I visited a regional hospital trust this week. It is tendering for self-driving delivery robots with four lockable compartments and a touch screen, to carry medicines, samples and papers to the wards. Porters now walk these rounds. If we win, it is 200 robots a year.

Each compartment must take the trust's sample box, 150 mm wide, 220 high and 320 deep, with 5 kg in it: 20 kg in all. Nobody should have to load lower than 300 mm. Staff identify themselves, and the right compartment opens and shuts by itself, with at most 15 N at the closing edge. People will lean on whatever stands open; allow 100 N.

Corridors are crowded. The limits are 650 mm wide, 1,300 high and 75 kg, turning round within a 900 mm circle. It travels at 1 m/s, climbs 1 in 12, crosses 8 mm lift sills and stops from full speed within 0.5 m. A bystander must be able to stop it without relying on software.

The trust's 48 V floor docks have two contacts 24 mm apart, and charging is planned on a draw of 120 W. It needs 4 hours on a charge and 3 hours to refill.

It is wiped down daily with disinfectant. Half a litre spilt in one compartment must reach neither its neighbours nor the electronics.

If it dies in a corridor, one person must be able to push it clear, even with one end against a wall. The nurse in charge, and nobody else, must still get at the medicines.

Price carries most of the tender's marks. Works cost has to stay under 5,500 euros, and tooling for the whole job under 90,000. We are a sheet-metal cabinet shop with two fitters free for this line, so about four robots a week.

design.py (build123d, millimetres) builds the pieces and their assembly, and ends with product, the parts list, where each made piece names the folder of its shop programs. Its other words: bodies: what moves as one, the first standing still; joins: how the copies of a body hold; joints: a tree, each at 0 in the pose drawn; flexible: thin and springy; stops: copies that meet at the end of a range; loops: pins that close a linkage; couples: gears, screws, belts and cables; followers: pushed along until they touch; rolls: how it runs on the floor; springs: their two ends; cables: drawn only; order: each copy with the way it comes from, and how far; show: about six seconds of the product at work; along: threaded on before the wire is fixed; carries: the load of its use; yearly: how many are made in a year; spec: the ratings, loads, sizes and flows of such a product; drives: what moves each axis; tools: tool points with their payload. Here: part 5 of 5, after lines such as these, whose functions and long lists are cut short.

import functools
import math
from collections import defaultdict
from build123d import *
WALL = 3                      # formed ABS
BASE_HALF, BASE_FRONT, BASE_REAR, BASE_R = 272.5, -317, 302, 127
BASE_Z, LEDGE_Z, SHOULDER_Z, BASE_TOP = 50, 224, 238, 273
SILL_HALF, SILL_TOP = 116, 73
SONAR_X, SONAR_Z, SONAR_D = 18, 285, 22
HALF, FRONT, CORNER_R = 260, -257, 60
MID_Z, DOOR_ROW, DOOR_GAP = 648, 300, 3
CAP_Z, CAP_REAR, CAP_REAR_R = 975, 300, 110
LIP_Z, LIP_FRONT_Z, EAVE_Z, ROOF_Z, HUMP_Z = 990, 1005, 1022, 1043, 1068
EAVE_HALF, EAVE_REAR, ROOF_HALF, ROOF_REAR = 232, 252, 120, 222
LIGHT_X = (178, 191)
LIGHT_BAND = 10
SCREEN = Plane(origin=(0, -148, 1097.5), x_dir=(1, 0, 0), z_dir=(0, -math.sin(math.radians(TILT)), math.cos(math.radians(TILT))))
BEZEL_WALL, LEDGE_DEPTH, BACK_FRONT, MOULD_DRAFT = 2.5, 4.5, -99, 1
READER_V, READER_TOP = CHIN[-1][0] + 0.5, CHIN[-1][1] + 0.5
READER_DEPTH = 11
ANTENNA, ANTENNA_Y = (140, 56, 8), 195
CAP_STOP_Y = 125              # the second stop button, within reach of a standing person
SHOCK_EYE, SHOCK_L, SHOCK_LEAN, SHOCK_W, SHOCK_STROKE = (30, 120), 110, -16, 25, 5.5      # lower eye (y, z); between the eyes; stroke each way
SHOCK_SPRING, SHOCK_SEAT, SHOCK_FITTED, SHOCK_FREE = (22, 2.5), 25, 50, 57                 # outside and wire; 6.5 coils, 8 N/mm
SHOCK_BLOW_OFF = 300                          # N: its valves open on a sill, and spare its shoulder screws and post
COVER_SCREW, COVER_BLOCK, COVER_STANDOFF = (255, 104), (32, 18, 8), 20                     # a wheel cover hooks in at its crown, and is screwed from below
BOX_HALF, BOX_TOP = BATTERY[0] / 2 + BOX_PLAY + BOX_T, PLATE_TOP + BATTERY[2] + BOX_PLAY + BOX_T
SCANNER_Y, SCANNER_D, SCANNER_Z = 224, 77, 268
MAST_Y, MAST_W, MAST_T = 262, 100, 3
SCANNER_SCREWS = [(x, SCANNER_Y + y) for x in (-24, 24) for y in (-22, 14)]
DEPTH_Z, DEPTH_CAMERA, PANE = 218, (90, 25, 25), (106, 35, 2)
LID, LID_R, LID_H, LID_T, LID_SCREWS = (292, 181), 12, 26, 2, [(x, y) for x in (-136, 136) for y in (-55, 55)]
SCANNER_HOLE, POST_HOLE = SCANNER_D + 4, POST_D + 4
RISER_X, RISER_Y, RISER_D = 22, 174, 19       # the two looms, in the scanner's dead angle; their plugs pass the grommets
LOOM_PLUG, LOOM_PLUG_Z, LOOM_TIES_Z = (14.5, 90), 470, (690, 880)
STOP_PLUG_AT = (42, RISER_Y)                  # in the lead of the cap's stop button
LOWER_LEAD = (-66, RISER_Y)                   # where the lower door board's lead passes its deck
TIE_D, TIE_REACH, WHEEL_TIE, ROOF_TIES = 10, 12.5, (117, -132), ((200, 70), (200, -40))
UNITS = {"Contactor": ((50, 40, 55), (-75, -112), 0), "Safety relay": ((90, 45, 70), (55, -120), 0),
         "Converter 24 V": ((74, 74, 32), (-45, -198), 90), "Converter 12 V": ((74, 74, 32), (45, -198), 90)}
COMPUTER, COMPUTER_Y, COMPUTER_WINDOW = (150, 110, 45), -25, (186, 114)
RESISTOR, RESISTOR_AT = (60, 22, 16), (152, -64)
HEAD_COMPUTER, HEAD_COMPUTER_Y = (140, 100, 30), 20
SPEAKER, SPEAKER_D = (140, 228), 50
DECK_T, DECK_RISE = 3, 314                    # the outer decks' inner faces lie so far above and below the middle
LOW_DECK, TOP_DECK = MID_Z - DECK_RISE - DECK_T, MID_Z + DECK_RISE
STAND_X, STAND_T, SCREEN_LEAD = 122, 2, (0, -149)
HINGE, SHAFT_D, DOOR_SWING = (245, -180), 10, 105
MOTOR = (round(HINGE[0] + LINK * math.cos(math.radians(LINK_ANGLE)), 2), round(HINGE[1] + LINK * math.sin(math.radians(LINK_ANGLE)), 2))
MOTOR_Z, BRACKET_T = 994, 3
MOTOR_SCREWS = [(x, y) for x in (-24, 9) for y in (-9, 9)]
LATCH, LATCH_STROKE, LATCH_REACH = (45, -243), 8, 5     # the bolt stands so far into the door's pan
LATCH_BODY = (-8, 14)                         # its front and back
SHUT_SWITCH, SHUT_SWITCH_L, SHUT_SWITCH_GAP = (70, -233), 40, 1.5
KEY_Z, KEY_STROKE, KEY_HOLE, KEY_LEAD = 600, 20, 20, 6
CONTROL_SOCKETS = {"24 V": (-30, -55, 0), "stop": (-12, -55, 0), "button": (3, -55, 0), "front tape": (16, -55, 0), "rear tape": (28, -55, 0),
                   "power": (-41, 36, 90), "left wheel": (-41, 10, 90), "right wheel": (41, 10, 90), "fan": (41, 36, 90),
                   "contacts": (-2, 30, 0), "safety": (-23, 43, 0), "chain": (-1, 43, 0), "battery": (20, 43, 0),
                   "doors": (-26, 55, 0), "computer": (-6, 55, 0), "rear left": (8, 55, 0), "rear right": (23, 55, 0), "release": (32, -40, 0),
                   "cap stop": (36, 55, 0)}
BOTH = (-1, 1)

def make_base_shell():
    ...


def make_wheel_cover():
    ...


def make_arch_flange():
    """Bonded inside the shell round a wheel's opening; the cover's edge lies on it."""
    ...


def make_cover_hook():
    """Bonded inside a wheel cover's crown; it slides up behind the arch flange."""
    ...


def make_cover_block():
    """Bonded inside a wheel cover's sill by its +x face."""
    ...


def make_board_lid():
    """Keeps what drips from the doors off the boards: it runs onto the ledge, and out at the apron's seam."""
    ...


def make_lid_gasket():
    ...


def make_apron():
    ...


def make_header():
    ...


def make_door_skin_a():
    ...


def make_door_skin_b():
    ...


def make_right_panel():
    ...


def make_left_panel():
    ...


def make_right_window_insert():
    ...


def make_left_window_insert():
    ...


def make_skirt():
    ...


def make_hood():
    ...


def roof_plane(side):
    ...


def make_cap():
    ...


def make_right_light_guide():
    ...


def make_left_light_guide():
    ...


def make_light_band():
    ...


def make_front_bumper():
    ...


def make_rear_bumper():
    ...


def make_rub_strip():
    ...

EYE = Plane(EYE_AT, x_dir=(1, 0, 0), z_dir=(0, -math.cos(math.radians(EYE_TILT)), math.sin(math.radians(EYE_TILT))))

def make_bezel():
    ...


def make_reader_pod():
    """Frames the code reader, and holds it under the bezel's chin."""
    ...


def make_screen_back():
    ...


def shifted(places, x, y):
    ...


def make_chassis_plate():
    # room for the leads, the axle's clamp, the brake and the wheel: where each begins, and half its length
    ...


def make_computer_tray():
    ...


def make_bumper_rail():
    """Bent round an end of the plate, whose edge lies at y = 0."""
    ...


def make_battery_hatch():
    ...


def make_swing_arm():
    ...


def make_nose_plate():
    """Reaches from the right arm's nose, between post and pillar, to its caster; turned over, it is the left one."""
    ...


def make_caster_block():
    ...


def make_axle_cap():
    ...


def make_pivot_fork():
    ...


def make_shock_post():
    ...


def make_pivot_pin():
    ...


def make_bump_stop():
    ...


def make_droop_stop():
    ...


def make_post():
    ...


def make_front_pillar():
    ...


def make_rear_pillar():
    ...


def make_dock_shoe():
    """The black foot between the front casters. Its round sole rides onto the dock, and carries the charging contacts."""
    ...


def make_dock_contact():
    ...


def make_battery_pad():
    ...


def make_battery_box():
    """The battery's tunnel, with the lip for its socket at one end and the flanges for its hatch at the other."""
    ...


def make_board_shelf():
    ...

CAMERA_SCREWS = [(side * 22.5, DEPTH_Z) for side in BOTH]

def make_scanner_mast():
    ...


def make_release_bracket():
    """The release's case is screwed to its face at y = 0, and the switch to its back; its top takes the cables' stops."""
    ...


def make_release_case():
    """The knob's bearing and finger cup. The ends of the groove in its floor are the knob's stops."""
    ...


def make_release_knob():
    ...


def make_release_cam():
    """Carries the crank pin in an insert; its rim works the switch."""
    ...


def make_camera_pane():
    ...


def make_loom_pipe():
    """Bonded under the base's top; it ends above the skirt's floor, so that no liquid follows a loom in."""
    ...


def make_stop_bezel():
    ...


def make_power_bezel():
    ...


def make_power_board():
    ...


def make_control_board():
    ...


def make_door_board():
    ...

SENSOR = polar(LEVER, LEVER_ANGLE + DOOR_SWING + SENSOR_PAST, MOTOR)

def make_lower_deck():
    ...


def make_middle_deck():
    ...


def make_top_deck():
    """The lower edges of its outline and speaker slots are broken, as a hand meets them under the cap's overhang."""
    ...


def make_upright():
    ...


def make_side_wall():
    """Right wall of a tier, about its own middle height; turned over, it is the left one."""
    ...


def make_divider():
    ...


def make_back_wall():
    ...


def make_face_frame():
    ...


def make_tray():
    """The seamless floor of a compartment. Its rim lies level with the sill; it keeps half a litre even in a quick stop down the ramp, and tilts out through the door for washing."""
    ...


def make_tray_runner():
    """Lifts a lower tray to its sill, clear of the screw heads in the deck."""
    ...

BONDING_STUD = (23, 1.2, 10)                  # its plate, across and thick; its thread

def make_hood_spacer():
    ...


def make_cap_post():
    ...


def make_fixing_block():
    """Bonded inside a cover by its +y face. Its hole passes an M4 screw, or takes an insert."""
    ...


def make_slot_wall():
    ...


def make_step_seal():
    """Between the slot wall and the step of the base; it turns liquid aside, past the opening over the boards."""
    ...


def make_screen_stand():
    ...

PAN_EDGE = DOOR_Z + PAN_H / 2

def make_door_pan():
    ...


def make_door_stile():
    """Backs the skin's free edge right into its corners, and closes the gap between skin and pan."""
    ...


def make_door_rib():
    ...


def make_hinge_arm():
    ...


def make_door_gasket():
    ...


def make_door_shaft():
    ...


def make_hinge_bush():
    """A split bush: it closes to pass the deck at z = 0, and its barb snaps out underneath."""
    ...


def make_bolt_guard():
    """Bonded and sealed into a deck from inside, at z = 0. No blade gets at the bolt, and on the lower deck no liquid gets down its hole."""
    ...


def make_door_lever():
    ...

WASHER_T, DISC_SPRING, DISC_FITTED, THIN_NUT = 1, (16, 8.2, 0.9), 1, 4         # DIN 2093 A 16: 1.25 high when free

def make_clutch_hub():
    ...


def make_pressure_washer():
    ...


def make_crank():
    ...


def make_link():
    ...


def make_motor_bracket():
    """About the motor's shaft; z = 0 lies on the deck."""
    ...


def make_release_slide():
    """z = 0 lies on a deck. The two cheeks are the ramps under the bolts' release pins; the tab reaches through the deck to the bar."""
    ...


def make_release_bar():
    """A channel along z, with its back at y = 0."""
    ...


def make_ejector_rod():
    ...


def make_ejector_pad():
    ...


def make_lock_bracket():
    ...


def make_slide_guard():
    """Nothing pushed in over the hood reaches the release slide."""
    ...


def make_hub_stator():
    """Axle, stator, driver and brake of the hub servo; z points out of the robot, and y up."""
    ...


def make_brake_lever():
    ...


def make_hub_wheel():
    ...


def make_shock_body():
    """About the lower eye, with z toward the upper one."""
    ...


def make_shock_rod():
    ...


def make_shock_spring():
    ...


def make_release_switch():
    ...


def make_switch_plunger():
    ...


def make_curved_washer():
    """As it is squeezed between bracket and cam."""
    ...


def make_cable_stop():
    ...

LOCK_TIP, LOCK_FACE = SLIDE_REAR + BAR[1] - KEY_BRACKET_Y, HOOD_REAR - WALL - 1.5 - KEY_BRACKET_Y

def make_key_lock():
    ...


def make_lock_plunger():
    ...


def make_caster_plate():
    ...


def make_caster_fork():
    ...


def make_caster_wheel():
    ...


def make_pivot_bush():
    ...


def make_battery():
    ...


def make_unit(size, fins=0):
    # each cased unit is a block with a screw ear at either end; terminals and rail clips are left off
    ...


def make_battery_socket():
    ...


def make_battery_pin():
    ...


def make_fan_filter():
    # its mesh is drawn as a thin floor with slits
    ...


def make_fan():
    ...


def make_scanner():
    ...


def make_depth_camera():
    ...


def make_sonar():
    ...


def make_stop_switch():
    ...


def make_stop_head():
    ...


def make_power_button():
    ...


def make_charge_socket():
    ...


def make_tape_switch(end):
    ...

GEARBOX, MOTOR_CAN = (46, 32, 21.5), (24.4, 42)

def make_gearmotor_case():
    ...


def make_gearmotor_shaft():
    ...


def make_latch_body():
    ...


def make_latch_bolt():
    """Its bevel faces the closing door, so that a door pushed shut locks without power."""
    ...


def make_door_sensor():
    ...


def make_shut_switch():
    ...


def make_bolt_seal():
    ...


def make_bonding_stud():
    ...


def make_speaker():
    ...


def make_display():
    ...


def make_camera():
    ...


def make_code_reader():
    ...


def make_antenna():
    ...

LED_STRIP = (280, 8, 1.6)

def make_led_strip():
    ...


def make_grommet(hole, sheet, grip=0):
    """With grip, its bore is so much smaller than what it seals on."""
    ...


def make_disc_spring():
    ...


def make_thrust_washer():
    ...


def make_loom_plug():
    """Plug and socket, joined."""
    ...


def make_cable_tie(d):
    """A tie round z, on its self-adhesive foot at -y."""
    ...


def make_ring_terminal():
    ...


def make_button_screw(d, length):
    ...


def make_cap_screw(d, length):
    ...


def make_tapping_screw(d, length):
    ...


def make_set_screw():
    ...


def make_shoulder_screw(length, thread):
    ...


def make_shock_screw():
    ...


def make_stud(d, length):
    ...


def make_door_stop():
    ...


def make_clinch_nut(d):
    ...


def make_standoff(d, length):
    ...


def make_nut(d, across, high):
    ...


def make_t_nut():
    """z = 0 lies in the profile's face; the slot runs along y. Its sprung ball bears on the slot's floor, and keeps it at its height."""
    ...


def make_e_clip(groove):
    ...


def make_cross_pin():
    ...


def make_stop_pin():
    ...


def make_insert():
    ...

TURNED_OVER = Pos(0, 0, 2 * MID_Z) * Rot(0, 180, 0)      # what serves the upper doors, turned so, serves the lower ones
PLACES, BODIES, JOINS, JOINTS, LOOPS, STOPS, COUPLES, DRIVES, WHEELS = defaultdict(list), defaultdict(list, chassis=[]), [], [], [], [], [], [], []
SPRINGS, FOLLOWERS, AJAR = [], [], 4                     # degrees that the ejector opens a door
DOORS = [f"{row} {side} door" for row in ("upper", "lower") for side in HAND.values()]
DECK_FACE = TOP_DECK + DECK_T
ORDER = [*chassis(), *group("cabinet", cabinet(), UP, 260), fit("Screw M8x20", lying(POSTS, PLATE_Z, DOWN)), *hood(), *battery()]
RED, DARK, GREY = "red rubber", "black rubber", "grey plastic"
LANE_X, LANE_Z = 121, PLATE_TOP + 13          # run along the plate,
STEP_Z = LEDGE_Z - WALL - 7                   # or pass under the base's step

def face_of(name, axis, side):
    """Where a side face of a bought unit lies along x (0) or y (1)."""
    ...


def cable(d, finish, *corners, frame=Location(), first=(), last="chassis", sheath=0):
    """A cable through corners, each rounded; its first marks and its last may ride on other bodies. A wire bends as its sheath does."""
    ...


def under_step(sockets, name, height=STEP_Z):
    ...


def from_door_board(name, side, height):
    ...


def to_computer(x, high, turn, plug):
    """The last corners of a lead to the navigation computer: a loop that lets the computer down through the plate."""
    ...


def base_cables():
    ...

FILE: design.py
def risers():
    """From the base to the cabinet: one loom that forks above its plug to the two door boards, and one for the screen computer's supply and network.
    Beside the second runs the lead of the cap's stop button, with a plug of its own and a service loop under the cap."""
    (stop_x, stop_y), stop_high = STOP_PLUG_AT, DECK_FACE + 49
    rear, level, plug_top = HEAD_COMPUTER_Y + HEAD_COMPUTER[1] / 2, DECK_FACE + 22, LOOM_PLUG_Z + LOOM_PLUG[1] / 2
    to_plug = lambda x, low: ((x, RISER_Y, low), (x, RISER_Y, LOOM_PLUG_Z - LOOM_PLUG[1] / 2))
    from_plug = lambda x, high, y: ((x, RISER_Y, plug_top), (x, RISER_Y, high), (x, y, high))
    supply, network, (lead_x, lead_y), under = RISER_X + 2.7, RISER_X - 2.3, LOWER_LEAD, LOW_DECK - 6
    socket = [tuple((TURNED_OVER * Pos(*corner)).position) for corner in from_door_board("supply", 1, DECK_FACE + 45)[::-1]]
    down = [(lead_x, y, z) for y, z in ((lead_y + 4.5, plug_top + 25), (lead_y + 4.5, under), (socket[0][1], under), socket[0][1:])]
    return [cable(6, GREY, *under_step(CONTROL_SOCKETS, "doors"), (-RISER_X, 100, STEP_Z), *to_plug(-RISER_X, STEP_Z)),
            cable(5, GREY, *from_plug(2.4 - RISER_X, level + 22, -80), *from_door_board("supply", 1, level + 22)[::-1]),
            cable(5, GREY, *from_plug(-2.6 - RISER_X, plug_top + 25, 0)[:2], *down, *socket),
            cable(4, RED, (face_of("Converter 12 V", 0, 1), -190, LANE_Z), (LANE_X + 7, -190, LANE_Z), (LANE_X + 7, -20, LANE_Z), (100, 45, BOX_TOP + 9), *to_plug(supply, BOX_TOP + 9)),
            cable(4, RED, *from_plug(supply, level, rear)),
            cable(5, "blue plastic", *to_computer(network, BOX_TOP + 9, -60, 10)[::-1], *to_plug(network, BOX_TOP + 9)),
            cable(5, "blue plastic", *from_plug(network, level, rear)),
            cable(3, "yellow plastic", *under_step(CONTROL_SOCKETS, "cap stop", STEP_Z + 4), (RISER_X, 100, STEP_Z + 18), (RISER_X, RISER_Y - 3.4, STEP_Z + 18),
                  (RISER_X, RISER_Y - 3.4, LOW_DECK + 9), (stop_x, stop_y - 6, LOW_DECK + 54), (stop_x, stop_y, LOOM_PLUG_Z - LOOM_PLUG[1] / 2)),
            cable(3, "yellow plastic", (stop_x, stop_y, plug_top), (stop_x, stop_y + 7, plug_top + 20), (RISER_X, RISER_Y + 7, plug_top + 55),
                  (RISER_X, RISER_Y + 3.4, plug_top + 85), (RISER_X, RISER_Y + 3.4, stop_high), (RISER_X, -15, stop_high), (0, -15, stop_high),
                  (0, CAP_STOP_Y, stop_high), (0, CAP_STOP_Y, HUMP_Z - 38))]


def sonar_lead(side):
    """Its service loop hangs over the boards' lid, and lets the apron be laid aside."""
    level, low = 2 * MID_Z - SONAR_Z, 2 * MID_Z - LEDGE_Z - LID_H - 12
    loop = [(side * x, y, z) for x, y, z in ((SONAR_X, -135, low), (100, -135, low), (100, -200, low), (SONAR_X, FRONT + 40, level), (SONAR_X, FRONT + 16, level))]
    return cable(3, GREY, *from_door_board("sonar", side, low), *loop, frame=TURNED_OVER)


def door_cables(side, frame):
    """Motor, end switches and bolt of one door, on the outer face of its deck."""
    low, can, shut = DECK_FACE + 5, MOTOR_Z + MOTOR_CAN[0] / 2, PAN_EDGE + SHUT_SWITCH_GAP + SHUT_SWITCH_L
    routes = (("motor", 3, can, (80, -120, can), (112, -120, can), (126, MOTOR[1], can), (MOTOR[0] + 15 - GEARBOX[0] - MOTOR_CAN[1], MOTOR[1], can)),
              ("shut", 2.5, low + 28, (*SHUT_SWITCH, low + 28), (*SHUT_SWITCH, shut)),
              ("open", 2.5, low + 18, (90, -220, low + 18), (130, -220, low), (197, -220, low), (197, SENSOR[1], low), (SENSOR[0] - 5.7, SENSOR[1], low)),
              ("bolt", 3, low + 18, (LATCH[0], -216, low + 18), (LATCH[0], LATCH[1] + LATCH_BODY[1], low + 18)))
    return [cable(d, DARK, *from_door_board(name, side, height), *[(side * x, y, z) for x, y, z in corners], frame=frame) for name, d, height, *corners in routes]


def head_cables():
    """Each lead to the cap has a service loop, so that the cap lifts 300 before a plug need be drawn."""
    front, rear, level, high = HEAD_COMPUTER_Y - HEAD_COMPUTER[1] / 2, HEAD_COMPUTER_Y + HEAD_COMPUTER[1] / 2, DECK_FACE + 16, DECK_FACE + 52
    on_screen = lambda *corners: [tuple((SCREEN.location * Pos(*corner)).position) for corner in corners]
    rise = lambda x, near, far, run, u, v: ((x, front, level), (x, front - run, level), (near, front - run, level), (near, rear + run - 20, level), (far, rear + run - 20, level),
                                            (far, front - run - 10, level + 24), (3 * x, front - run - 45, high), (u, SCREEN_LEAD[1] + v, high))
    to_chin = lambda x: on_screen((x, -16.6, -25), (x, BACK_FRONT - 6, -25))
    cables = [cable(5, DARK, *rise(10, 105, 145, 25, 0, 3.5), *on_screen((0, -2.4, -11))),
              cable(3, DARK, *rise(-20, -110, -135, 18, -3, -3.5), *to_chin(-3), tuple((EYE.location * Pos(-3, 0, -7)).position)),
              cable(3, DARK, *rise(-6, -104, -142, 28, 3, -3.5), *to_chin(3), *on_screen((22, -122, -28), (26, -138, -32), (26, READER_V + READER_DEPTH + 0.3, -39))),
              cable(3, DARK, (0, ANTENNA_Y, HUMP_Z - 11.9), (0, ANTENNA_Y, high + 12), (60, 150, high + 12), (60, -20, high + 5), (-5, -20, high + 5),
                    (-5, rear + 30, high + 5), (-5, rear + 30, level), (-5, rear, level)),
              cable(2.5, DARK, *from_door_board("band", 1, level + 19), (-95, -60, level + 19), (-95, 120, level + 19), (-95, 240, DECK_FACE + LIGHT_BAND / 2),
                    (-95, CAP_REAR - LIGHT_BAND - LED_STRIP[2], DECK_FACE + LIGHT_BAND / 2))]
    for side in BOTH:
        x, y, z = (roof_plane(side).location * Pos(side * (sum(LIGHT_X) / 2 - ROOF_HALF), -85, -2 * WALL - LED_STRIP[2])).position
        cables += [cable(2.5, DARK, *from_door_board("light", side, level + 16), (side * 60, y, level + 16), (side * 160, y, level - 8), (side * 160, rear, level - 8),
                         (x, rear, level - 8), (x, y, level - 8), (x, y, z)),
                   cable(2.5, DARK, (side * SPEAKER[0], SPEAKER[1] - 14, level), (side * SPEAKER[0], 190, level), (side * 55, 100, level), (side * 55, rear, level))]
    return cables


CABLES = [*base_cables(), *risers(), sonar_lead(-1), sonar_lead(1), *[lead for frame in (Location(), TURNED_OVER) for side in BOTH for lead in door_cables(side, frame)], *head_cables()]


# ---------------------------------------------------------------- words of the parts list
WHITE, WHITE_PAINT, GREY_PAINT, BLUE, BLACK = "#e6e5e2 plastic", "#e6e5e2 paint", "light grey paint", "#6f7cf2 plastic", "black plastic"
HUB_SERVO = "hub servo motor 6.5 inch, 48 V 5.5 A, 8.5 N m, direct drive, with driver and its direction-inhibit inputs, encoder, two sealed bearings, and spring brake with hand release lever"
CASTER = "low-built swivel castor with top plate, one wheel 65 x 42, 50 kg"
GEARMOTOR = "worm gear motor 24 V 0.4 A, 200:1, 1.5 N m, 6 mm D shaft"
BOLT = "solenoid slam bolt 24 V 0.35 A, 8 mm stroke, spring return, with lock-state contact and release pin"
CAM_SWITCH_UNIT = "double-pole snap-action switch with overtravel plunger, two normally closed contacts, 24 V 1 A"
PACK_SOCKET = "floating blind-mate battery socket, 2 x 45 A and 4 signal contacts, 60 V"
KEY_LOCK = f"key-operated plunger lock M16, {KEY_STROKE} mm stroke, latching at both ends"
SHOCK = f"coil-over shock absorber, {SHOCK_L} between eyes, oil-damped 5 N s/mm in and 20 out, blow-off at {SHOCK_BLOW_OFF} N both ways, spring 8 N/mm, free length {SHOCK_FREE}"
STOP_BUTTON = "emergency stop switch 22 mm, latching, two normally closed contacts, 24 V 3 A"


def tape_switch(end):
    """Sealed at the length of its slot in the bumper, less 1 at each end."""
    radius, leg = BASE_R + 6.3, (BASE_REAR if end > 0 else -BASE_FRONT) - BASE_R - SILL_HALF - 7
    return f"safety tape switch 16 x 2.5 x {2 * (BASE_HALF - BASE_R + leg) + math.pi * radius:.0f}, 24 V"


def made(folder, material, finish):
    return {"folder": folder, "material": material, "finish": finish}


def unit(name, finish, material, grams, threads=None):
    return {"bought": name, "finish": finish, "material": material, "grams": grams} | ({"threads": threads} if threads else {})


def thread(male, d, pitch, start, end, at=(0, 0)):
    return {"male": male, "d": d, "pitch": pitch, "from": [*at, start], "to": [*at, end]}


def tapped(d, places, depth):
    return [thread(False, d, 0.5, 0, depth, at) for at in places]


if __name__ == "__main__":
    assembly = Compound(children=[
        *[place * make_base_shell() for place in PLACES["Base shell"]],  # Base shell
        *[place * make_apron() for place in PLACES["Apron"]],  # Apron
        *[place * make_header() for place in PLACES["Header"]],  # Header
        *[place * make_door_skin_a() for place in PLACES["Door skin A"]],  # Door skin A
        *[place * make_door_skin_b() for place in PLACES["Door skin B"]],  # Door skin B
        *[place * make_right_panel() for place in PLACES["Right panel"]],  # Right panel
        *[place * make_left_panel() for place in PLACES["Left panel"]],  # Left panel
        *[place * make_right_window_insert() for place in PLACES["Right window insert"]],  # Right window insert
        *[place * make_left_window_insert() for place in PLACES["Left window insert"]],  # Left window insert
        *[place * make_skirt() for place in PLACES["Skirt"]],  # Skirt
        *[place * make_hood() for place in PLACES["Hood"]],  # Hood
        *[place * make_cap() for place in PLACES["Cap"]],  # Cap
        *[place * make_right_light_guide() for place in PLACES["Right light guide"]],  # Right light guide
        *[place * make_left_light_guide() for place in PLACES["Left light guide"]],  # Left light guide
        *[place * make_light_band() for place in PLACES["Light band"]],  # Light band
        *[place * make_front_bumper() for place in PLACES["Front bumper"]],  # Front bumper
        *[place * make_rear_bumper() for place in PLACES["Rear bumper"]],  # Rear bumper
        *[place * make_rub_strip() for place in PLACES["Rub strip"]],  # Rub strip
        *[place * make_wheel_cover() for place in PLACES["Wheel cover"]],  # Wheel cover
        *[place * make_arch_flange() for place in PLACES["Arch flange"]],  # Arch flange
        *[place * make_cover_hook() for place in PLACES["Cover hook"]],  # Cover hook
        *[place * make_cover_block() for place in PLACES["Cover block"]],  # Cover block
        *[place * make_board_lid() for place in PLACES["Board lid"]],  # Board lid
        *[place * make_lid_gasket() for place in PLACES["Lid gasket"]],  # Lid gasket
        *[place * make_bezel() for place in PLACES["Bezel"]],  # Bezel
        *[place * make_screen_back() for place in PLACES["Screen back"]],  # Screen back
        *[place * make_reader_pod() for place in PLACES["Reader pod"]],  # Reader pod
        *[place * make_stop_bezel() for place in PLACES["Stop bezel"]],  # Stop bezel
        *[place * make_power_bezel() for place in PLACES["Power bezel"]],  # Power bezel
        *[place * make_chassis_plate() for place in PLACES["Chassis plate"]],  # Chassis plate
        *[place * make_bumper_rail() for place in PLACES["Bumper rail"]],  # Bumper rail
        *[place * make_swing_arm() for place in PLACES["Swing arm"]],  # Swing arm
        *[place * make_nose_plate() for place in PLACES["Nose plate"]],  # Nose plate
        *[place * make_caster_block() for place in PLACES["Caster block"]],  # Caster block
        *[place * make_axle_cap() for place in PLACES["Axle cap"]],  # Axle cap
        *[place * make_pivot_fork() for place in PLACES["Pivot fork"]],  # Pivot fork
        *[place * make_pivot_pin() for place in PLACES["Pivot pin"]],  # Pivot pin
        *[place * make_shock_post() for place in PLACES["Shock post"]],  # Shock post
        *[place * make_bump_stop() for place in PLACES["Bump stop"]],  # Bump stop
        *[place * make_droop_stop() for place in PLACES["Droop stop"]],  # Droop stop
        *[place * make_post() for place in PLACES["Post"]],  # Post
        *[place * make_front_pillar() for place in PLACES["Front pillar"]],  # Front pillar
        *[place * make_rear_pillar() for place in PLACES["Rear pillar"]],  # Rear pillar
        *[place * make_dock_shoe() for place in PLACES["Dock shoe"]],  # Dock shoe
        *[place * make_dock_contact() for place in PLACES["Dock contact"]],  # Dock contact
        *[place * make_battery_pad() for place in PLACES["Battery pad"]],  # Battery pad
        *[place * make_battery_box() for place in PLACES["Battery box"]],  # Battery box
        *[place * make_battery_hatch() for place in PLACES["Battery hatch"]],  # Battery hatch
        *[place * make_scanner_mast() for place in PLACES["Scanner mast"]],  # Scanner mast
        *[place * make_release_bracket() for place in PLACES["Release bracket"]],  # Release bracket
        *[place * make_release_case() for place in PLACES["Release case"]],  # Release case
        *[place * make_release_knob() for place in PLACES["Release knob"]],  # Release knob
        *[place * make_release_cam() for place in PLACES["Release cam"]],  # Release cam
        *[place * make_camera_pane() for place in PLACES["Camera pane"]],  # Camera pane
        *[place * make_loom_pipe() for place in PLACES["Loom pipe"]],  # Loom pipe
        *[place * make_board_shelf() for place in PLACES["Board shelf"]],  # Board shelf
        *[place * make_computer_tray() for place in PLACES["Computer tray"]],  # Computer tray
        *[place * make_power_board() for place in PLACES["Power board"]],  # Power board
        *[place * make_control_board() for place in PLACES["Control board"]],  # Control board
        *[place * make_door_board() for place in PLACES["Door board"]],  # Door board
        *[place * make_lower_deck() for place in PLACES["Lower deck"]],  # Lower deck
        *[place * make_middle_deck() for place in PLACES["Middle deck"]],  # Middle deck
        *[place * make_top_deck() for place in PLACES["Top deck"]],  # Top deck
        *[place * make_upright() for place in PLACES["Upright"]],  # Upright
        *[place * make_side_wall() for place in PLACES["Side wall"]],  # Side wall
        *[place * make_divider() for place in PLACES["Divider"]],  # Divider
        *[place * make_back_wall() for place in PLACES["Back wall"]],  # Back wall
        *[place * make_face_frame() for place in PLACES["Face frame"]],  # Face frame
        *[place * make_tray() for place in PLACES["Tray"]],  # Tray

        *[place * make_tray_runner() for place in PLACES["Tray runner"]],  # Tray runner
        *[place * make_hood_spacer() for place in PLACES["Hood spacer"]],  # Hood spacer
        *[place * make_cap_post() for place in PLACES["Cap post"]],  # Cap post
        *[place * make_fixing_block() for place in PLACES["Fixing block"]],  # Fixing block
        *[place * make_slot_wall() for place in PLACES["Slot wall"]],  # Slot wall
        *[place * make_step_seal() for place in PLACES["Step seal"]],  # Step seal
        *[place * make_screen_stand() for place in PLACES["Screen stand"]],  # Screen stand
        *[place * make_door_pan() for place in PLACES["Door pan"]],  # Door pan
        *[place * make_door_rib() for place in PLACES["Door rib"]],  # Door rib
        *[place * make_door_stile() for place in PLACES["Door stile"]],  # Door stile
        *[place * make_hinge_arm() for place in PLACES["Hinge arm"]],  # Hinge arm
        *[place * make_door_gasket() for place in PLACES["Door gasket"]],  # Door gasket
        *[place * make_door_shaft() for place in PLACES["Door shaft"]],  # Door shaft
        *[place * make_hinge_bush() for place in PLACES["Hinge bush"]],  # Hinge bush
        *[place * make_door_lever() for place in PLACES["Door lever"]],  # Door lever
        *[place * make_clutch_hub() for place in PLACES["Clutch hub"]],  # Clutch hub
        *[place * make_pressure_washer() for place in PLACES["Pressure washer"]],  # Pressure washer
        *[place * make_crank() for place in PLACES["Crank"]],  # Crank
        *[place * make_link() for place in PLACES["Link"]],  # Link
        *[place * make_motor_bracket() for place in PLACES["Motor bracket"]],  # Motor bracket
        *[place * make_bolt_guard() for place in PLACES["Bolt guard"]],  # Bolt guard
        *[place * make_release_slide() for place in PLACES["Release slide"]],  # Release slide
        *[place * make_release_bar() for place in PLACES["Release bar"]],  # Release bar
        *[place * make_ejector_rod() for place in PLACES["Ejector rod"]],  # Ejector rod
        *[place * make_ejector_pad() for place in PLACES["Ejector pad"]],  # Ejector pad
        *[place * make_lock_bracket() for place in PLACES["Lock bracket"]],  # Lock bracket
        *[place * make_slide_guard() for place in PLACES["Slide guard"]],  # Slide guard
        *[place * make_hub_stator() for place in PLACES["Hub stator"]],  # Hub stator
        *[place * make_hub_wheel() for place in PLACES["Hub wheel"]],  # Hub wheel
        *[place * make_brake_lever() for place in PLACES["Brake lever"]],  # Brake lever
        *[place * make_shock_body() for place in PLACES["Shock body"]],  # Shock body
        *[place * make_shock_rod() for place in PLACES["Shock rod"]],  # Shock rod
        *[place * make_shock_spring() for place in PLACES["Shock spring"]],  # Shock spring
        *[place * make_release_switch() for place in PLACES["Release switch"]],  # Release switch
        *[place * make_switch_plunger() for place in PLACES["Switch plunger"]],  # Switch plunger
        *[place * make_curved_washer() for place in PLACES["Curved washer"]],  # Curved washer
        *[place * make_cable_stop() for place in PLACES["Cable stop"]],  # Cable stop
        *[place * make_key_lock() for place in PLACES["Key lock"]],  # Key lock
        *[place * make_lock_plunger() for place in PLACES["Lock plunger"]],  # Lock plunger
        *[place * make_caster_plate() for place in PLACES["Caster plate"]],  # Caster plate
        *[place * make_caster_fork() for place in PLACES["Caster fork"]],  # Caster fork
        *[place * make_caster_wheel() for place in PLACES["Caster wheel"]],  # Caster wheel
        *[place * make_pivot_bush() for place in PLACES["Pivot bush"]],  # Pivot bush
        *[place * make_battery() for place in PLACES["Battery"]],  # Battery
        *[place * make_battery_socket() for place in PLACES["Battery socket"]],  # Battery socket
        *[place * make_battery_pin() for place in PLACES["Battery pin"]],  # Battery pin
        *[place * make_unit(UNITS["Contactor"][0]) for place in PLACES["Contactor"]],  # Contactor
        *[place * make_unit(UNITS["Safety relay"][0]) for place in PLACES["Safety relay"]],  # Safety relay
        *[place * make_unit(UNITS["Converter 24 V"][0], 8) for place in PLACES["Converter 24 V"]],  # Converter 24 V
        *[place * make_unit(UNITS["Converter 12 V"][0], 8) for place in PLACES["Converter 12 V"]],  # Converter 12 V
        *[place * make_unit(COMPUTER, 12) for place in PLACES["Navigation computer"]],  # Navigation computer
        *[place * make_unit(RESISTOR) for place in PLACES["Braking resistor"]],  # Braking resistor
        *[place * make_fan() for place in PLACES["Fan"]],  # Fan
        *[place * make_fan_filter() for place in PLACES["Fan filter"]],  # Fan filter
        *[place * make_scanner() for place in PLACES["Laser scanner"]],  # Laser scanner
        *[place * make_depth_camera() for place in PLACES["Depth camera"]],  # Depth camera
        *[place * make_sonar() for place in PLACES["Sonar"]],  # Sonar
        *[place * make_stop_switch() for place in PLACES["Stop switch"]],  # Stop switch
        *[place * make_stop_head() for place in PLACES["Stop head"]],  # Stop head
        *[place * make_nut(22, 28, 5) for place in PLACES["Panel nut M22"]],  # Panel nut M22
        *[place * make_power_button() for place in PLACES["Power button"]],  # Power button
        *[place * make_charge_socket() for place in PLACES["Charge socket"]],  # Charge socket
        *[place * make_nut(16, 19, 3) for place in PLACES["Panel nut M16"]],  # Panel nut M16
        *[place * make_tape_switch(-1) for place in PLACES["Front tape switch"]],  # Front tape switch
        *[place * make_tape_switch(1) for place in PLACES["Rear tape switch"]],  # Rear tape switch
        *[place * make_gearmotor_case() for place in PLACES["Gearmotor case"]],  # Gearmotor case
        *[place * make_gearmotor_shaft() for place in PLACES["Gearmotor shaft"]],  # Gearmotor shaft
        *[place * make_thrust_washer() for place in PLACES["Thrust washer"]],  # Thrust washer
        *[place * make_disc_spring() for place in PLACES["Disc spring"]],  # Disc spring
        *[place * make_latch_body() for place in PLACES["Bolt solenoid"]],  # Bolt solenoid
        *[place * make_latch_bolt() for place in PLACES["Bolt"]],  # Bolt
        *[place * make_door_sensor() for place in PLACES["Door switch"]],  # Door switch
        *[place * make_shut_switch() for place in PLACES["Shut switch"]],  # Shut switch
        *[place * make_unit(HEAD_COMPUTER, 11) for place in PLACES["Screen computer"]],  # Screen computer
        *[place * make_speaker() for place in PLACES["Speaker"]],  # Speaker
        *[place * make_display() for place in PLACES["Display"]],  # Display
        *[place * make_camera() for place in PLACES["Camera"]],  # Camera
        *[place * make_code_reader() for place in PLACES["Code reader"]],  # Code reader
        *[place * make_antenna() for place in PLACES["Antenna"]],  # Antenna
        *[place * make_led_strip() for place in PLACES["LED strip"]],  # LED strip
        *[place * make_grommet(POST_HOLE, WALL, 0.6) for place in PLACES["Post seal"]],  # Post seal
        *[place * make_grommet(SCANNER_HOLE, WALL, 0.6) for place in PLACES["Scanner seal"]],  # Scanner seal
        *[place * make_grommet(RISER_D, DECK_T) for place in PLACES["Grommet"]],  # Grommet
        *[place * make_shoulder_screw(4, 4) for place in PLACES["Shoulder screw"]],  # Shoulder screw
        *[place * make_shoulder_screw(2.5, 6) for place in PLACES["Guide screw"]],  # Guide screw
        *[place * make_shock_screw() for place in PLACES["Shock screw"]],  # Shock screw
        *[place * make_loom_plug() for place in PLACES["Door loom plug"]],  # Door loom plug
        *[place * make_loom_plug() for place in PLACES["Head loom plug"]],  # Head loom plug
        *[place * make_loom_plug() for place in PLACES["Stop loom plug"]],  # Stop loom plug
        *[place * make_cable_tie(LOOM_PLUG[0]) for place in PLACES["Plug tie"]],  # Plug tie
        *[place * make_cable_tie(TIE_D) for place in PLACES["Cable tie"]],  # Cable tie
        *[place * make_ring_terminal() for place in PLACES["Ring terminal"]],  # Ring terminal
        *[place * make_cross_pin() for place in PLACES["Cross pin"]],  # Cross pin
        *[place * make_t_nut() for place in PLACES["T-nut"]],  # T-nut
        *[place * make_bonding_stud() for place in PLACES["Bonding stud"]],  # Bonding stud
        *[place * make_button_screw(3, 6) for place in PLACES["Screw M3x6"]],  # Screw M3x6
        *[place * make_button_screw(3, 8) for place in PLACES["Screw M3x8"]],  # Screw M3x8
        *[place * make_button_screw(3, 16) for place in PLACES["Screw M3x16"]],  # Screw M3x16
        *[place * make_button_screw(4, 6) for place in PLACES["Screw M4x6"]],  # Screw M4x6
        *[place * make_button_screw(4, 8) for place in PLACES["Screw M4x8"]],  # Screw M4x8
        *[place * make_button_screw(4, 10) for place in PLACES["Screw M4x10"]],  # Screw M4x10
        *[place * make_button_screw(4, 12) for place in PLACES["Screw M4x12"]],  # Screw M4x12
        *[place * make_button_screw(4, 16) for place in PLACES["Screw M4x16"]],  # Screw M4x16
        *[place * make_button_screw(4, 25) for place in PLACES["Screw M4x25"]],  # Screw M4x25
        *[place * make_button_screw(5, 12) for place in PLACES["Screw M5x12"]],  # Screw M5x12
        *[place * make_button_screw(5, 16) for place in PLACES["Screw M5x16"]],  # Screw M5x16
        *[place * make_button_screw(5, 30) for place in PLACES["Screw M5x30"]],  # Screw M5x30
        *[place * make_button_screw(8, 20) for place in PLACES["Screw M8x20"]],  # Screw M8x20
        *[place * make_cap_screw(6, 25) for place in PLACES["Cap screw M6x25"]],  # Cap screw M6x25
        *[place * make_tapping_screw(3.5, 22) for place in PLACES["Tapping screw 3.5x22"]],  # Tapping screw 3.5x22
        *[place * make_tapping_screw(2.9, 9.5) for place in PLACES["Tapping screw 2.9x9.5"]],  # Tapping screw 2.9x9.5
        *[place * make_set_screw() for place in PLACES["Set screw M4x6"]],  # Set screw M4x6
        *[place * make_clinch_nut(4) for place in PLACES["Clinch nut M4"]],  # Clinch nut M4
        *[place * make_clinch_nut(5) for place in PLACES["Clinch nut M5"]],  # Clinch nut M5
        *[place * make_standoff(3, 10) for place in PLACES["Standoff M3x10"]],  # Standoff M3x10
        *[place * make_standoff(4, 10) for place in PLACES["Standoff M4x10"]],  # Standoff M4x10
        *[place * make_standoff(4, 15) for place in PLACES["Standoff M4x15"]],  # Standoff M4x15
        *[place * make_standoff(4, COVER_STANDOFF) for place in PLACES["Standoff M4x20"]],  # Standoff M4x20
        *[place * make_stud(3, 10) for place in PLACES["Stud M3x10"]],  # Stud M3x10
        *[place * make_stud(4, 10) for place in PLACES["Stud M4x10"]],  # Stud M4x10
        *[place * make_nut(4, 7, 3.2) for place in PLACES["Nut M4"]],  # Nut M4
        *[place * make_nut(8, 13, 6.8) for place in PLACES["Nut M8"]],  # Nut M8
        *[place * make_nut(8, 13, THIN_NUT) for place in PLACES["Thin nut M8"]],  # Thin nut M8
        *[place * make_nut(8, 13, THIN_NUT) for place in PLACES["Thin nut M8x1"]],  # Thin nut M8x1
        *[place * make_e_clip(7) for place in PLACES["E-clip 7"]],  # E-clip 7
        *[place * make_e_clip(9) for place in PLACES["E-clip 9"]],  # E-clip 9
        *[place * make_stop_pin() for place in PLACES["Stop pin"]],  # Stop pin
        *[place * make_insert() for place in PLACES["Insert M4"]],  # Insert M4
        *[place * make_bolt_seal() for place in PLACES["Bolt seal"]],  # Bolt seal
        *[place * make_door_stop() for place in PLACES["Door stop"]],  # Door stop
    ])

product = {
    "name": "Hospital delivery robot with four compartments",
    "yearly": 200,
    "pieces": {
        "Base shell": made("base_shell", "ABS", WHITE),
        "Apron": made("apron", "ABS", WHITE),
        "Header": made("header", "ABS", WHITE),
        "Door skin A": made("door_skin_a", "ABS", WHITE),
        "Door skin B": made("door_skin_b", "ABS", WHITE),
        "Right panel": made("right_panel", "ABS", WHITE),
        "Left panel": made("left_panel", "ABS", WHITE),
        "Right window insert": made("right_window_insert", "ABS", BLUE),
        "Left window insert": made("left_window_insert", "ABS", BLUE),
        "Skirt": made("skirt", "ABS", WHITE),
        "Hood": made("hood", "ABS", BLUE),
        "Cap": made("cap", "ABS", WHITE),
        "Right light guide": made("right_light_guide", "acrylic", BLUE),
        "Left light guide": made("left_light_guide", "acrylic", BLUE),
        "Light band": made("light_band", "acrylic", BLUE),
        "Front bumper": made("front_bumper", "rubber EPDM", "black rubber"),
        "Rear bumper": made("rear_bumper", "rubber EPDM", "black rubber"),
        "Rub strip": made("rub_strip", "ABS", WHITE),
        "Wheel cover": made("wheel_cover", "ABS", WHITE),
        "Arch flange": made("arch_flange", "ABS", WHITE),
        "Cover hook": made("cover_hook", "ABS", WHITE),
        "Cover block": made("cover_block", "ABS", WHITE),
        "Board lid": made("board_lid", "ABS", WHITE),
        "Lid gasket": made("lid_gasket", "foam", "dark grey foam"),
        "Bezel": made("bezel", "PC-ABS", WHITE),
        "Screen back": made("screen_back", "PC-ABS", WHITE),
        "Reader pod": made("reader_pod", "PA12", WHITE_PAINT),
        "Stop bezel": made("stop_bezel", "ABS", WHITE),
        "Power bezel": made("power_bezel", "PA12", WHITE_PAINT),
        "Chassis plate": made("chassis_plate", "structural steel S355", "black paint"),
        "Bumper rail": made("bumper_rail", "structural steel S355", "black paint"),
        "Swing arm": made("swing_arm", "aluminium 6061-T6", "aluminium"),
        "Nose plate": made("nose_plate", "aluminium 6061-T6", "aluminium"),
        "Caster block": made("caster_block", "aluminium 6061-T6", "aluminium"),
        "Axle cap": made("axle_cap", "aluminium 6061-T6", "aluminium"),
        "Pivot fork": made("pivot_fork", "aluminium 6061-T6", "aluminium"),
        "Pivot pin": made("pivot_pin", "stainless steel 303", "stainless steel"),
        "Shock post": made("shock_post", "aluminium 6061-T6", "aluminium"),
        "Bump stop": made("bump_stop", "rubber NR", "black rubber"),
        "Droop stop": made("droop_stop", "rubber NR", "black rubber"),
        "Post": made("post", "free-cutting steel 11SMnPb30", "zinc steel"),
        "Front pillar": made("front_pillar", "aluminium 6061-T6", "aluminium"),
        "Rear pillar": made("rear_pillar", "aluminium 6061-T6", "aluminium"),
        "Dock shoe": made("dock_shoe", "acetal (POM)", "black plastic"),
        "Dock contact": made("dock_contact", "brass C360", "nickel"),
        "Battery pad": made("battery_pad", "foam", "black foam"),
        "Battery box": made("battery_box", "galvanised steel DX51D", "zinc steel"),
        "Battery hatch": made("battery_hatch", "galvanised steel DX51D", WHITE_PAINT),
        "Scanner mast": made("scanner_mast", "aluminium 5052-H32", "aluminium"),
        "Release bracket": made("release_bracket", "aluminium 5052-H32", "aluminium"),
        "Release case": made("release_case", "PA12", BLACK),
        "Release knob": made("release_knob", "PA12", "yellow plastic"),
        "Release cam": made("release_cam", "PA12", BLACK),
        "Camera pane": made("camera_pane", "acrylic", "clear"),
        "Loom pipe": made("loom_pipe", "ABS", BLACK),
        "Board shelf": made("board_shelf", "aluminium 5052-H32", "aluminium"),
        "Computer tray": made("computer_tray", "aluminium 5052-H32", "aluminium"),
        "Power board": made("power_board", "FR4", "green plastic"),
        "Control board": made("control_board", "FR4", "green plastic"),
        "Door board": made("door_board", "FR4", "green plastic"),
        "Lower deck": made("lower_deck", "aluminium 5052-H32", GREY_PAINT),
        "Middle deck": made("middle_deck", "aluminium 5052-H32", GREY_PAINT),
        "Top deck": made("top_deck", "aluminium 5052-H32", GREY_PAINT),
        "Upright": made("upright", "aluminium 6063-T6", "aluminium"),
        "Side wall": made("side_wall", "aluminium 5052-H32", GREY_PAINT),
        "Divider": made("divider", "ABS", WHITE),
        "Back wall": made("back_wall", "aluminium 5052-H32", GREY_PAINT),
        "Face frame": made("face_frame", "aluminium 5052-H32", GREY_PAINT),
        "Tray": made("tray", "ABS", WHITE),
        "Tray runner": made("tray_runner", "ABS", WHITE),
        "Hood spacer": made("hood_spacer", "aluminium 6061-T6", "aluminium"),
        "Cap post": made("cap_post", "ABS", WHITE),
        "Fixing block": made("fixing_block", "ABS", WHITE),
        "Slot wall": made("slot_wall", "aluminium 5052-H32", WHITE_PAINT),
        "Step seal": made("step_seal", "foam", "dark grey foam"),
        "Screen stand": made("screen_stand", "aluminium 5052-H32", "aluminium"),
        "Door pan": made("door_pan", "aluminium 5052-H32", GREY_PAINT),
        "Door rib": made("door_rib", "ABS", WHITE),
        "Door stile": made("door_stile", "ABS", WHITE),
        "Hinge arm": made("hinge_arm", "aluminium 6061-T6", "aluminium"),
        "Door gasket": made("door_gasket", "foam", "dark grey foam"),
        "Door shaft": made("door_shaft", "alloy steel 42CrMo4", "nickel"),
        "Hinge bush": made("hinge_bush", "acetal (POM)", "black plastic"),
        "Door lever": made("door_lever", "structural steel S355", "zinc steel"),
        "Clutch hub": made("clutch_hub", "free-cutting steel 11SMnPb30", "zinc steel"),
        "Pressure washer": made("pressure_washer", "stainless steel 304", "stainless steel"),
        "Crank": made("crank", "structural steel S355", "zinc steel"),
        "Link": made("link", "phosphor bronze", "bronze"),
        "Motor bracket": made("motor_bracket", "galvanised steel DX51D", "zinc steel"),
        "Bolt guard": made("bolt_guard", "stainless steel 303", "stainless steel"),
        "Release slide": made("release_slide", "galvanised steel DX51D", "zinc steel"),
        "Release bar": made("release_bar", "aluminium 6063-T6", "aluminium"),
        "Ejector rod": made("ejector_rod", "aluminium 6061-T6", "aluminium"),
        "Ejector pad": made("ejector_pad", "galvanised steel DX51D", "zinc steel"),
        "Lock bracket": made("lock_bracket", "galvanised steel DX51D", "zinc steel"),
        "Slide guard": made("slide_guard", "galvanised steel DX51D", "zinc steel"),
        "Hub stator": unit(HUB_SERVO, "steel", "steel", 2400),
        "Hub wheel": unit(HUB_SERVO, "black rubber", "rubber", 1700),
        "Brake lever": unit(HUB_SERVO, "zinc steel", "steel", 15),
        "Shock body": unit(SHOCK, "aluminium", "aluminium", 40),
        "Shock rod": unit(SHOCK, "steel", "steel", 45),
        "Shock spring": unit(SHOCK, "blackened steel", "spring steel", 20),
        "Release switch": unit(CAM_SWITCH_UNIT, BLACK, "PBT-GF30", 12),
        "Switch plunger": unit(CAM_SWITCH_UNIT, "red plastic", "acetal (POM)", 1),
        "Curved washer": unit("curved spring washer 12.4 x 17.8 x 0.3, free height 2", "stainless steel", "stainless spring steel 301", 0.3) | {"flexible": True},
        "Cable stop": unit("slotted Bowden cable stop M6, for a 5 mm sheath", "nickel", "brass", 3, [thread(True, 6, 1, 0, -MAST_T - 1)]),
        "Key lock": unit(KEY_LOCK, "nickel", "zinc", 55, [thread(True, 16, 1, 0, -10)]),
        "Lock plunger": unit(KEY_LOCK, "stainless steel", "stainless steel", 15, [thread(False, 4, 0.7, LOCK_TIP, LOCK_TIP + 9)]),
        "Caster plate": unit(CASTER, "blackened steel", "steel", 130),
        "Caster fork": unit(CASTER, "black paint", "steel", 150),
        "Caster wheel": unit(CASTER, "black rubber", "TPU", 160),
        "Pivot bush": unit("flanged polymer plain bearing 10 x 12 x 12", "dark grey plastic", "PA6", 1),
        "Battery": unit("lithium battery pack 48 V 12 Ah 40 A in a hard case, with BMS protection, fuse, thermistor and blind-mate plug", "blue plastic", "PC-ABS", 5600),
        "Battery socket": unit(PACK_SOCKET, BLACK, "PBT-GF30", 22),
        "Battery pin": unit(PACK_SOCKET, "gold", "brass", 4),
        "Contactor": unit("DC contactor 48 V 50 A, coil 24 V 4 W, mirror contact", BLACK, "PA6-GF30", 260),
        "Safety relay": unit("configurable two-channel safety relay 24 V 3 W with two safety edge inputs, an enable output for each edge, two prompt and two delayed contacts 6 A", "yellow plastic", "PA6", 280),
        "Converter 24 V": unit("DC-DC converter 48 V to 24 V 5 A", "aluminium", "aluminium", 280),
        "Converter 12 V": unit("DC-DC converter 48 V to 12 V 10 A", "aluminium", "aluminium", 280),
        "Navigation computer": unit("fanless navigation computer 12 V 25 W with inertial sensor", "dark grey paint", "aluminium", 950),
        "Braking resistor": unit("braking resistor 10 ohm 50 W in an aluminium case", "gold", "aluminium", 45),
        "Fan": unit("fan 60 x 60 x 20, 24 V 1.5 W", BLACK, "PBT-GF30", 50),
        "Fan filter": unit("washable dust filter for a 60 fan, in a frame of rubber magnet", BLACK, "rubber magnet", 12),
        "Laser scanner": unit("laser scanner 360 degrees, 25 m, 5 V 2.5 W", BLACK, "PC", 190, tapped(3, shifted(SCANNER_SCREWS, 0, -SCANNER_Y), 7)),
        "Depth camera": unit("stereo depth camera 90 x 25 x 25, USB 5 V 2 W", BLACK, "aluminium", 75, tapped(3, shifted(CAMERA_SCREWS, 0, -DEPTH_Z), 7)),
        "Sonar": unit("ultrasonic range sensor 22 mm, 3.3 to 5 V", BLACK, "ABS", 10),
        "Stop switch": unit(STOP_BUTTON, "dark grey plastic", "PA6", 30, [thread(True, 22, 1.5, 0, -16)]),
        "Stop head": unit(STOP_BUTTON, "#c41a1a plastic", "PC", 12),
        "Panel nut M22": unit("panel nut M22 x 1.5", BLACK, "PA6", 2, [thread(False, 22, 1.5, 0, 5)]),
        "Power button": unit("push button switch 16 mm, 24 V 2 A", WHITE, "PC", 9, [thread(True, 16, 1, 0, -14)]),
        "Charge socket": unit("charging socket GX16, 2 poles, 60 V 5 A", "nickel", "zinc", 12, [thread(True, 16, 1, 0, -12)]),
        "Panel nut M16": unit("panel nut M16 x 1", "nickel", "brass", 3, [thread(False, 16, 1, 0, 3)]),
        "Front tape switch": unit(tape_switch(-1), "yellow plastic", "PVC", 50),
        "Rear tape switch": unit(tape_switch(1), "yellow plastic", "PVC", 48),
        "Gearmotor case": unit(GEARMOTOR, "zinc steel", "steel", 150, tapped(3, MOTOR_SCREWS, 6)),
        "Gearmotor shaft": unit(GEARMOTOR, "steel", "steel", 20),
        "Thrust washer": unit("bronze thrust washer 8 x 16 x 1", "bronze", "phosphor bronze", 1),
        "Disc spring": unit("disc spring 16 x 8.2 x 0.9 to DIN 2093, series A", "blackened steel", "spring steel", 1),
        "Bolt solenoid": unit(BOLT, "zinc steel", "steel", 60),
        "Bolt": unit(BOLT, "steel", "steel", 10),
        "Door switch": unit("inductive proximity switch, flat, 24 V, 2.5 mm range", "dark grey plastic", "PBT-GF30", 4),
        "Shut switch": unit("inductive proximity switch M8 x 1, flush, for all metals, 24 V, 2 mm range", "stainless steel", "stainless steel", 10,
                            [thread(True, 8, 1, 0, SHUT_SWITCH_L - 4)]),
        "Screen computer": unit("screen computer 12 V 12 W with Wi-Fi, 4G and audio amplifier", "dark grey paint", "aluminium", 420),
        "Speaker": unit("loudspeaker 50 mm, 8 ohm 3 W", BLACK, "steel", 45),
        "Display": unit("touch display 13.3 inch with cover glass, 12 V 7 W", "#303032 plastic", "glass", 620),
        "Camera": unit("USB camera module 32 mm, 5 V 1 W", "#1c1c22 plastic", "PC", 14),
        "Code reader": unit("QR code and card reader with dark window, USB 5 V 1 W", BLACK, "PC", 22),
        "Antenna": unit("low-profile Wi-Fi and 4G antenna, self-adhesive", WHITE, "ABS", 55),
        "LED strip": unit("LED strip 280 x 8, blue, 24 V 1.4 W, self-adhesive", WHITE, "silicone", 5),
        "Post seal": unit("sealing grommet EPDM 20 x 24 x 3", "black rubber", "rubber", 2),
        "Scanner seal": unit("sealing grommet EPDM 77 x 81 x 3", "black rubber", "rubber", 6),
        "Grommet": unit("rubber grommet 15 x 19 x 3", "black rubber", "rubber", 1),
        "Shoulder screw": unit("low-head shoulder screw 5 x 4, M4 x 4", "stainless steel", "stainless steel", 2, [thread(True, 4, 0.7, 0, -4)]),
        "Guide screw": unit("low-head shoulder screw 5 x 2.5, M4", "stainless steel", "stainless steel", 2, [thread(True, 4, 0.7, 0, -6)]),
        "Shock screw": unit("shoulder screw 8 x 25, M6, to ISO 7379", "blackened steel", "steel", 17, [thread(True, 6, 1, 0, -11)]),
        "Door loom plug": unit("in-line plug and socket M12, A-coded, 8 poles, 2 A", BLACK, "TPU", 30),
        "Head loom plug": unit("in-line plug and socket M12, Y-coded for power and Ethernet, 6 A", BLACK, "TPU", 35),
        "Stop loom plug": unit("in-line plug and socket M12, D-coded, 4 poles, 4 A", BLACK, "TPU", 30),
        "Plug tie": unit("releasable cable tie on a self-adhesive clip 19 x 19", WHITE, "PA6", 2),
        "Cable tie": unit("cable tie on a self-adhesive clip 19 x 19", WHITE, "PA6", 2),
        "Ring terminal": unit("angled ring terminal M8, tinned", "nickel", "copper", 2),
        "Cross pin": unit("slotted spring pin 4 x 20, heavy, to ISO 8752", "blackened steel", "spring steel", 1),
        "T-nut": unit("T-slot nut M4 with spring ball, for slot 6", "zinc steel", "steel", 3, [thread(False, 4, 0.7, -0.3, -5)]),
        "Bonding stud": unit("bonding stud M4 x 10 on a 23 plate", "zinc steel", "steel", 4, [thread(True, 4, 0.7, BONDING_STUD[1], sum(BONDING_STUD[1:]))]),
        "Screw M3x6": {"bought": "ISO7380 M3x6"},
        "Screw M3x8": {"bought": "ISO7380 M3x8"},
        "Screw M3x16": {"bought": "ISO7380 M3x16"},
        "Screw M4x6": {"bought": "ISO7380 M4x6"},
        "Screw M4x8": {"bought": "ISO7380 M4x8"},
        "Screw M4x10": {"bought": "ISO7380 M4x10"},
        "Screw M4x12": {"bought": "ISO7380 M4x12"},
        "Screw M4x16": {"bought": "ISO7380 M4x16"},
        "Screw M4x25": {"bought": "ISO7380 M4x25"},
        "Screw M5x12": {"bought": "ISO7380 M5x12"},
        "Screw M5x16": {"bought": "ISO7380 M5x16"},
        "Screw M5x30": {"bought": "ISO7380 M5x30"},
        "Screw M8x20": {"bought": "ISO7380 M8x20"},
        "Cap screw M6x25": {"bought": "ISO4762 M6x25"},
        "Tapping screw 3.5x22": {"bought": "TAPPING 3.5x22"},
        "Tapping screw 2.9x9.5": {"bought": "TAPPING 2.9x9.5"},
        "Set screw M4x6": {"bought": "ISO4026 M4x6"},
        "Clinch nut M4": {"bought": "CLINCH M4"},
        "Clinch nut M5": {"bought": "CLINCH M5"},
        "Standoff M3x10": {"bought": "STANDOFF M3x10"},
        "Standoff M4x10": {"bought": "STANDOFF M4x10"},
        "Standoff M4x15": {"bought": "STANDOFF M4x15"},
        "Standoff M4x20": {"bought": "STANDOFF M4x20"},
        "Stud M3x10": {"bought": "STUD M3x10"},
        "Stud M4x10": {"bought": "STUD M4x10"},
        "Nut M4": {"bought": "ISO4032 M4"},
        "Nut M8": {"bought": "ISO4032 M8"},
        "Thin nut M8": {"bought": "ISO4035 M8"},
        "Thin nut M8x1": {"bought": "ISO4035 M8x1"},
        "E-clip 7": {"bought": "DIN6799 7"},
        "E-clip 9": {"bought": "DIN6799 9"},
        "Stop pin": {"bought": "ISO2338 8x20"},
        "Insert M4": {"bought": "INSERT M4x8"},
        "Bolt seal": {"bought": "ORING 6x1", "material": "rubber NBR, 50 Shore A"},     # soft, and fitted with silicone grease, so that the bolt runs lightly
        "Door stop": {"bought": "FOOT 10x3.5"},
    },
    "bodies": dict(BODIES),
    "joins": JOINS,
    "joints": JOINTS,
    "loops": LOOPS,
    "stops": STOPS,
    "couples": COUPLES,
    "followers": FOLLOWERS,
    "springs": SPRINGS,
    "drives": DRIVES,
    "rolls": {"along": [0, 1, 0], "wheels": WHEELS},
    "tools": [{"on": deck, "at": [0, -30, z + 60], "payload_kg": 10} for deck, z in (("Lower deck-1", LOW_DECK), ("Middle deck-1", MID_Z))],
    "carries": [{"on": [f"Tray-{k}" for k in pair], "newtons": 100} for pair in ((1, 2), (3, 4))],
    # Travel: the rockers and their shock absorbers put over half the weight on the drive wheels, 340 N empty and 420 N laden.
    #   The quick stop is a ramp of 1.8 m/s2, 0.28 m from 1 m/s. Dry tyres give 2.7 m/s2 and all six wheels stay down to 2.8, so it holds down 5 degrees too.
    #   A push of 45 N at the screen begins to rock the body, against the shock absorbers and then their stops. The brakes hold 200 N.
    # Rails
    #   48 V, 40 A: battery -> blind-mate socket -> XT60 on the power board. Charged at 6 A through the dock contacts (relay K1), in 2.5 h with the
    #     computers running, or at 3 A through the socket (diode).
    #   48 V drive, 2 x 5.5 A (16.5 A for seconds): power board -> contactor -> 15 A fuses -> XT30 -> 1.5 mm2 cores -> the drivers in the hub servos.
    #   24 V, 5 A: converter -> control board -> safety relay, fan, the servos' and the door boards' logic, lights.
    #   24 V doors, 2 x 2 A: through a prompt contact of the safety relay -> door loom -> a fuse for each door -> its motor and bolt.
    #   24 V brakes, 0.6 A: through a delayed contact of the safety relay -> both coils -> a MOSFET for parking. Both ends are read back.
    #   12 V, 10 A: converter -> navigation computer, and up the right riser -> screen computer -> display.
    #   5 V: 0.5 A on the control board for the rear sonars; USB of the computers for scanner, cameras and code reader. 3.3 V on each board.
    # Drivers and inputs; every lead ends in a keyed plug
    #   hub servos: power cores (red, black); encoder over CAN, quick stop, the two enables and brake coil in the signal lead (grey) to the control board; braking resistor.
    #   both stop buttons (in series), tape switches and the brake release's contacts: by plain tracks of the control board to the safety relay (yellow
    #     leads). With no firmware in the way it stops the servos, cuts door motors and bolts, drops the contactor and lets the brakes fall in, all at
    #     once: the delay of its delayed contacts is set to nil.
    #     A tape switch trips it once and then, while it stays pressed, holds only that end's enable low: the servos refuse that way, and the robot backs off.
    #   door motors: DRV8871 on the door board, limited to 0.64 A. Bolts and lights: its MOSFETs. End switches and lock-state contacts: its inputs.
    #     A door counts as locked only with its bolt out and its shut switch made, which reads the pan beside the bolt.
    #   front sonars: lower door board. Rear sonars, power button, fan, battery's BMS: control board. Scanner, depth camera: navigation computer.
    #   camera, code reader, speakers, antenna: screen computer, which has Ethernet (blue) to the navigation computer.
    "cables": CABLES,
    "order": ORDER,
    "show": [{"move": {"roll": 500}, "seconds": 1.5},
             {"move": {door + " bolt": LATCH_STROKE for door in DOORS}, "seconds": 0.3},
             {"move": {door: DOOR_SWING for door in DOORS}, "seconds": 1.6},
             {"light": True, "seconds": 0.5},
             {"move": {door: 0 for door in DOORS}, "seconds": 1.6},
             {"move": {door + " bolt": 0 for door in DOORS}, "seconds": 0.3},
             {"move": {"roll": 0}, "seconds": 1.2}],
    # a hand's 100 N reaches the door's stop in full, but its drive only up to 10 N, where the crank slips on its hub
    "spec": {"grams": 61000, "volts": 48, "watts": 120, "size": [570, 641, 1139], "loads": [{"joint": "upper right door", "newtons": 100}]},
}
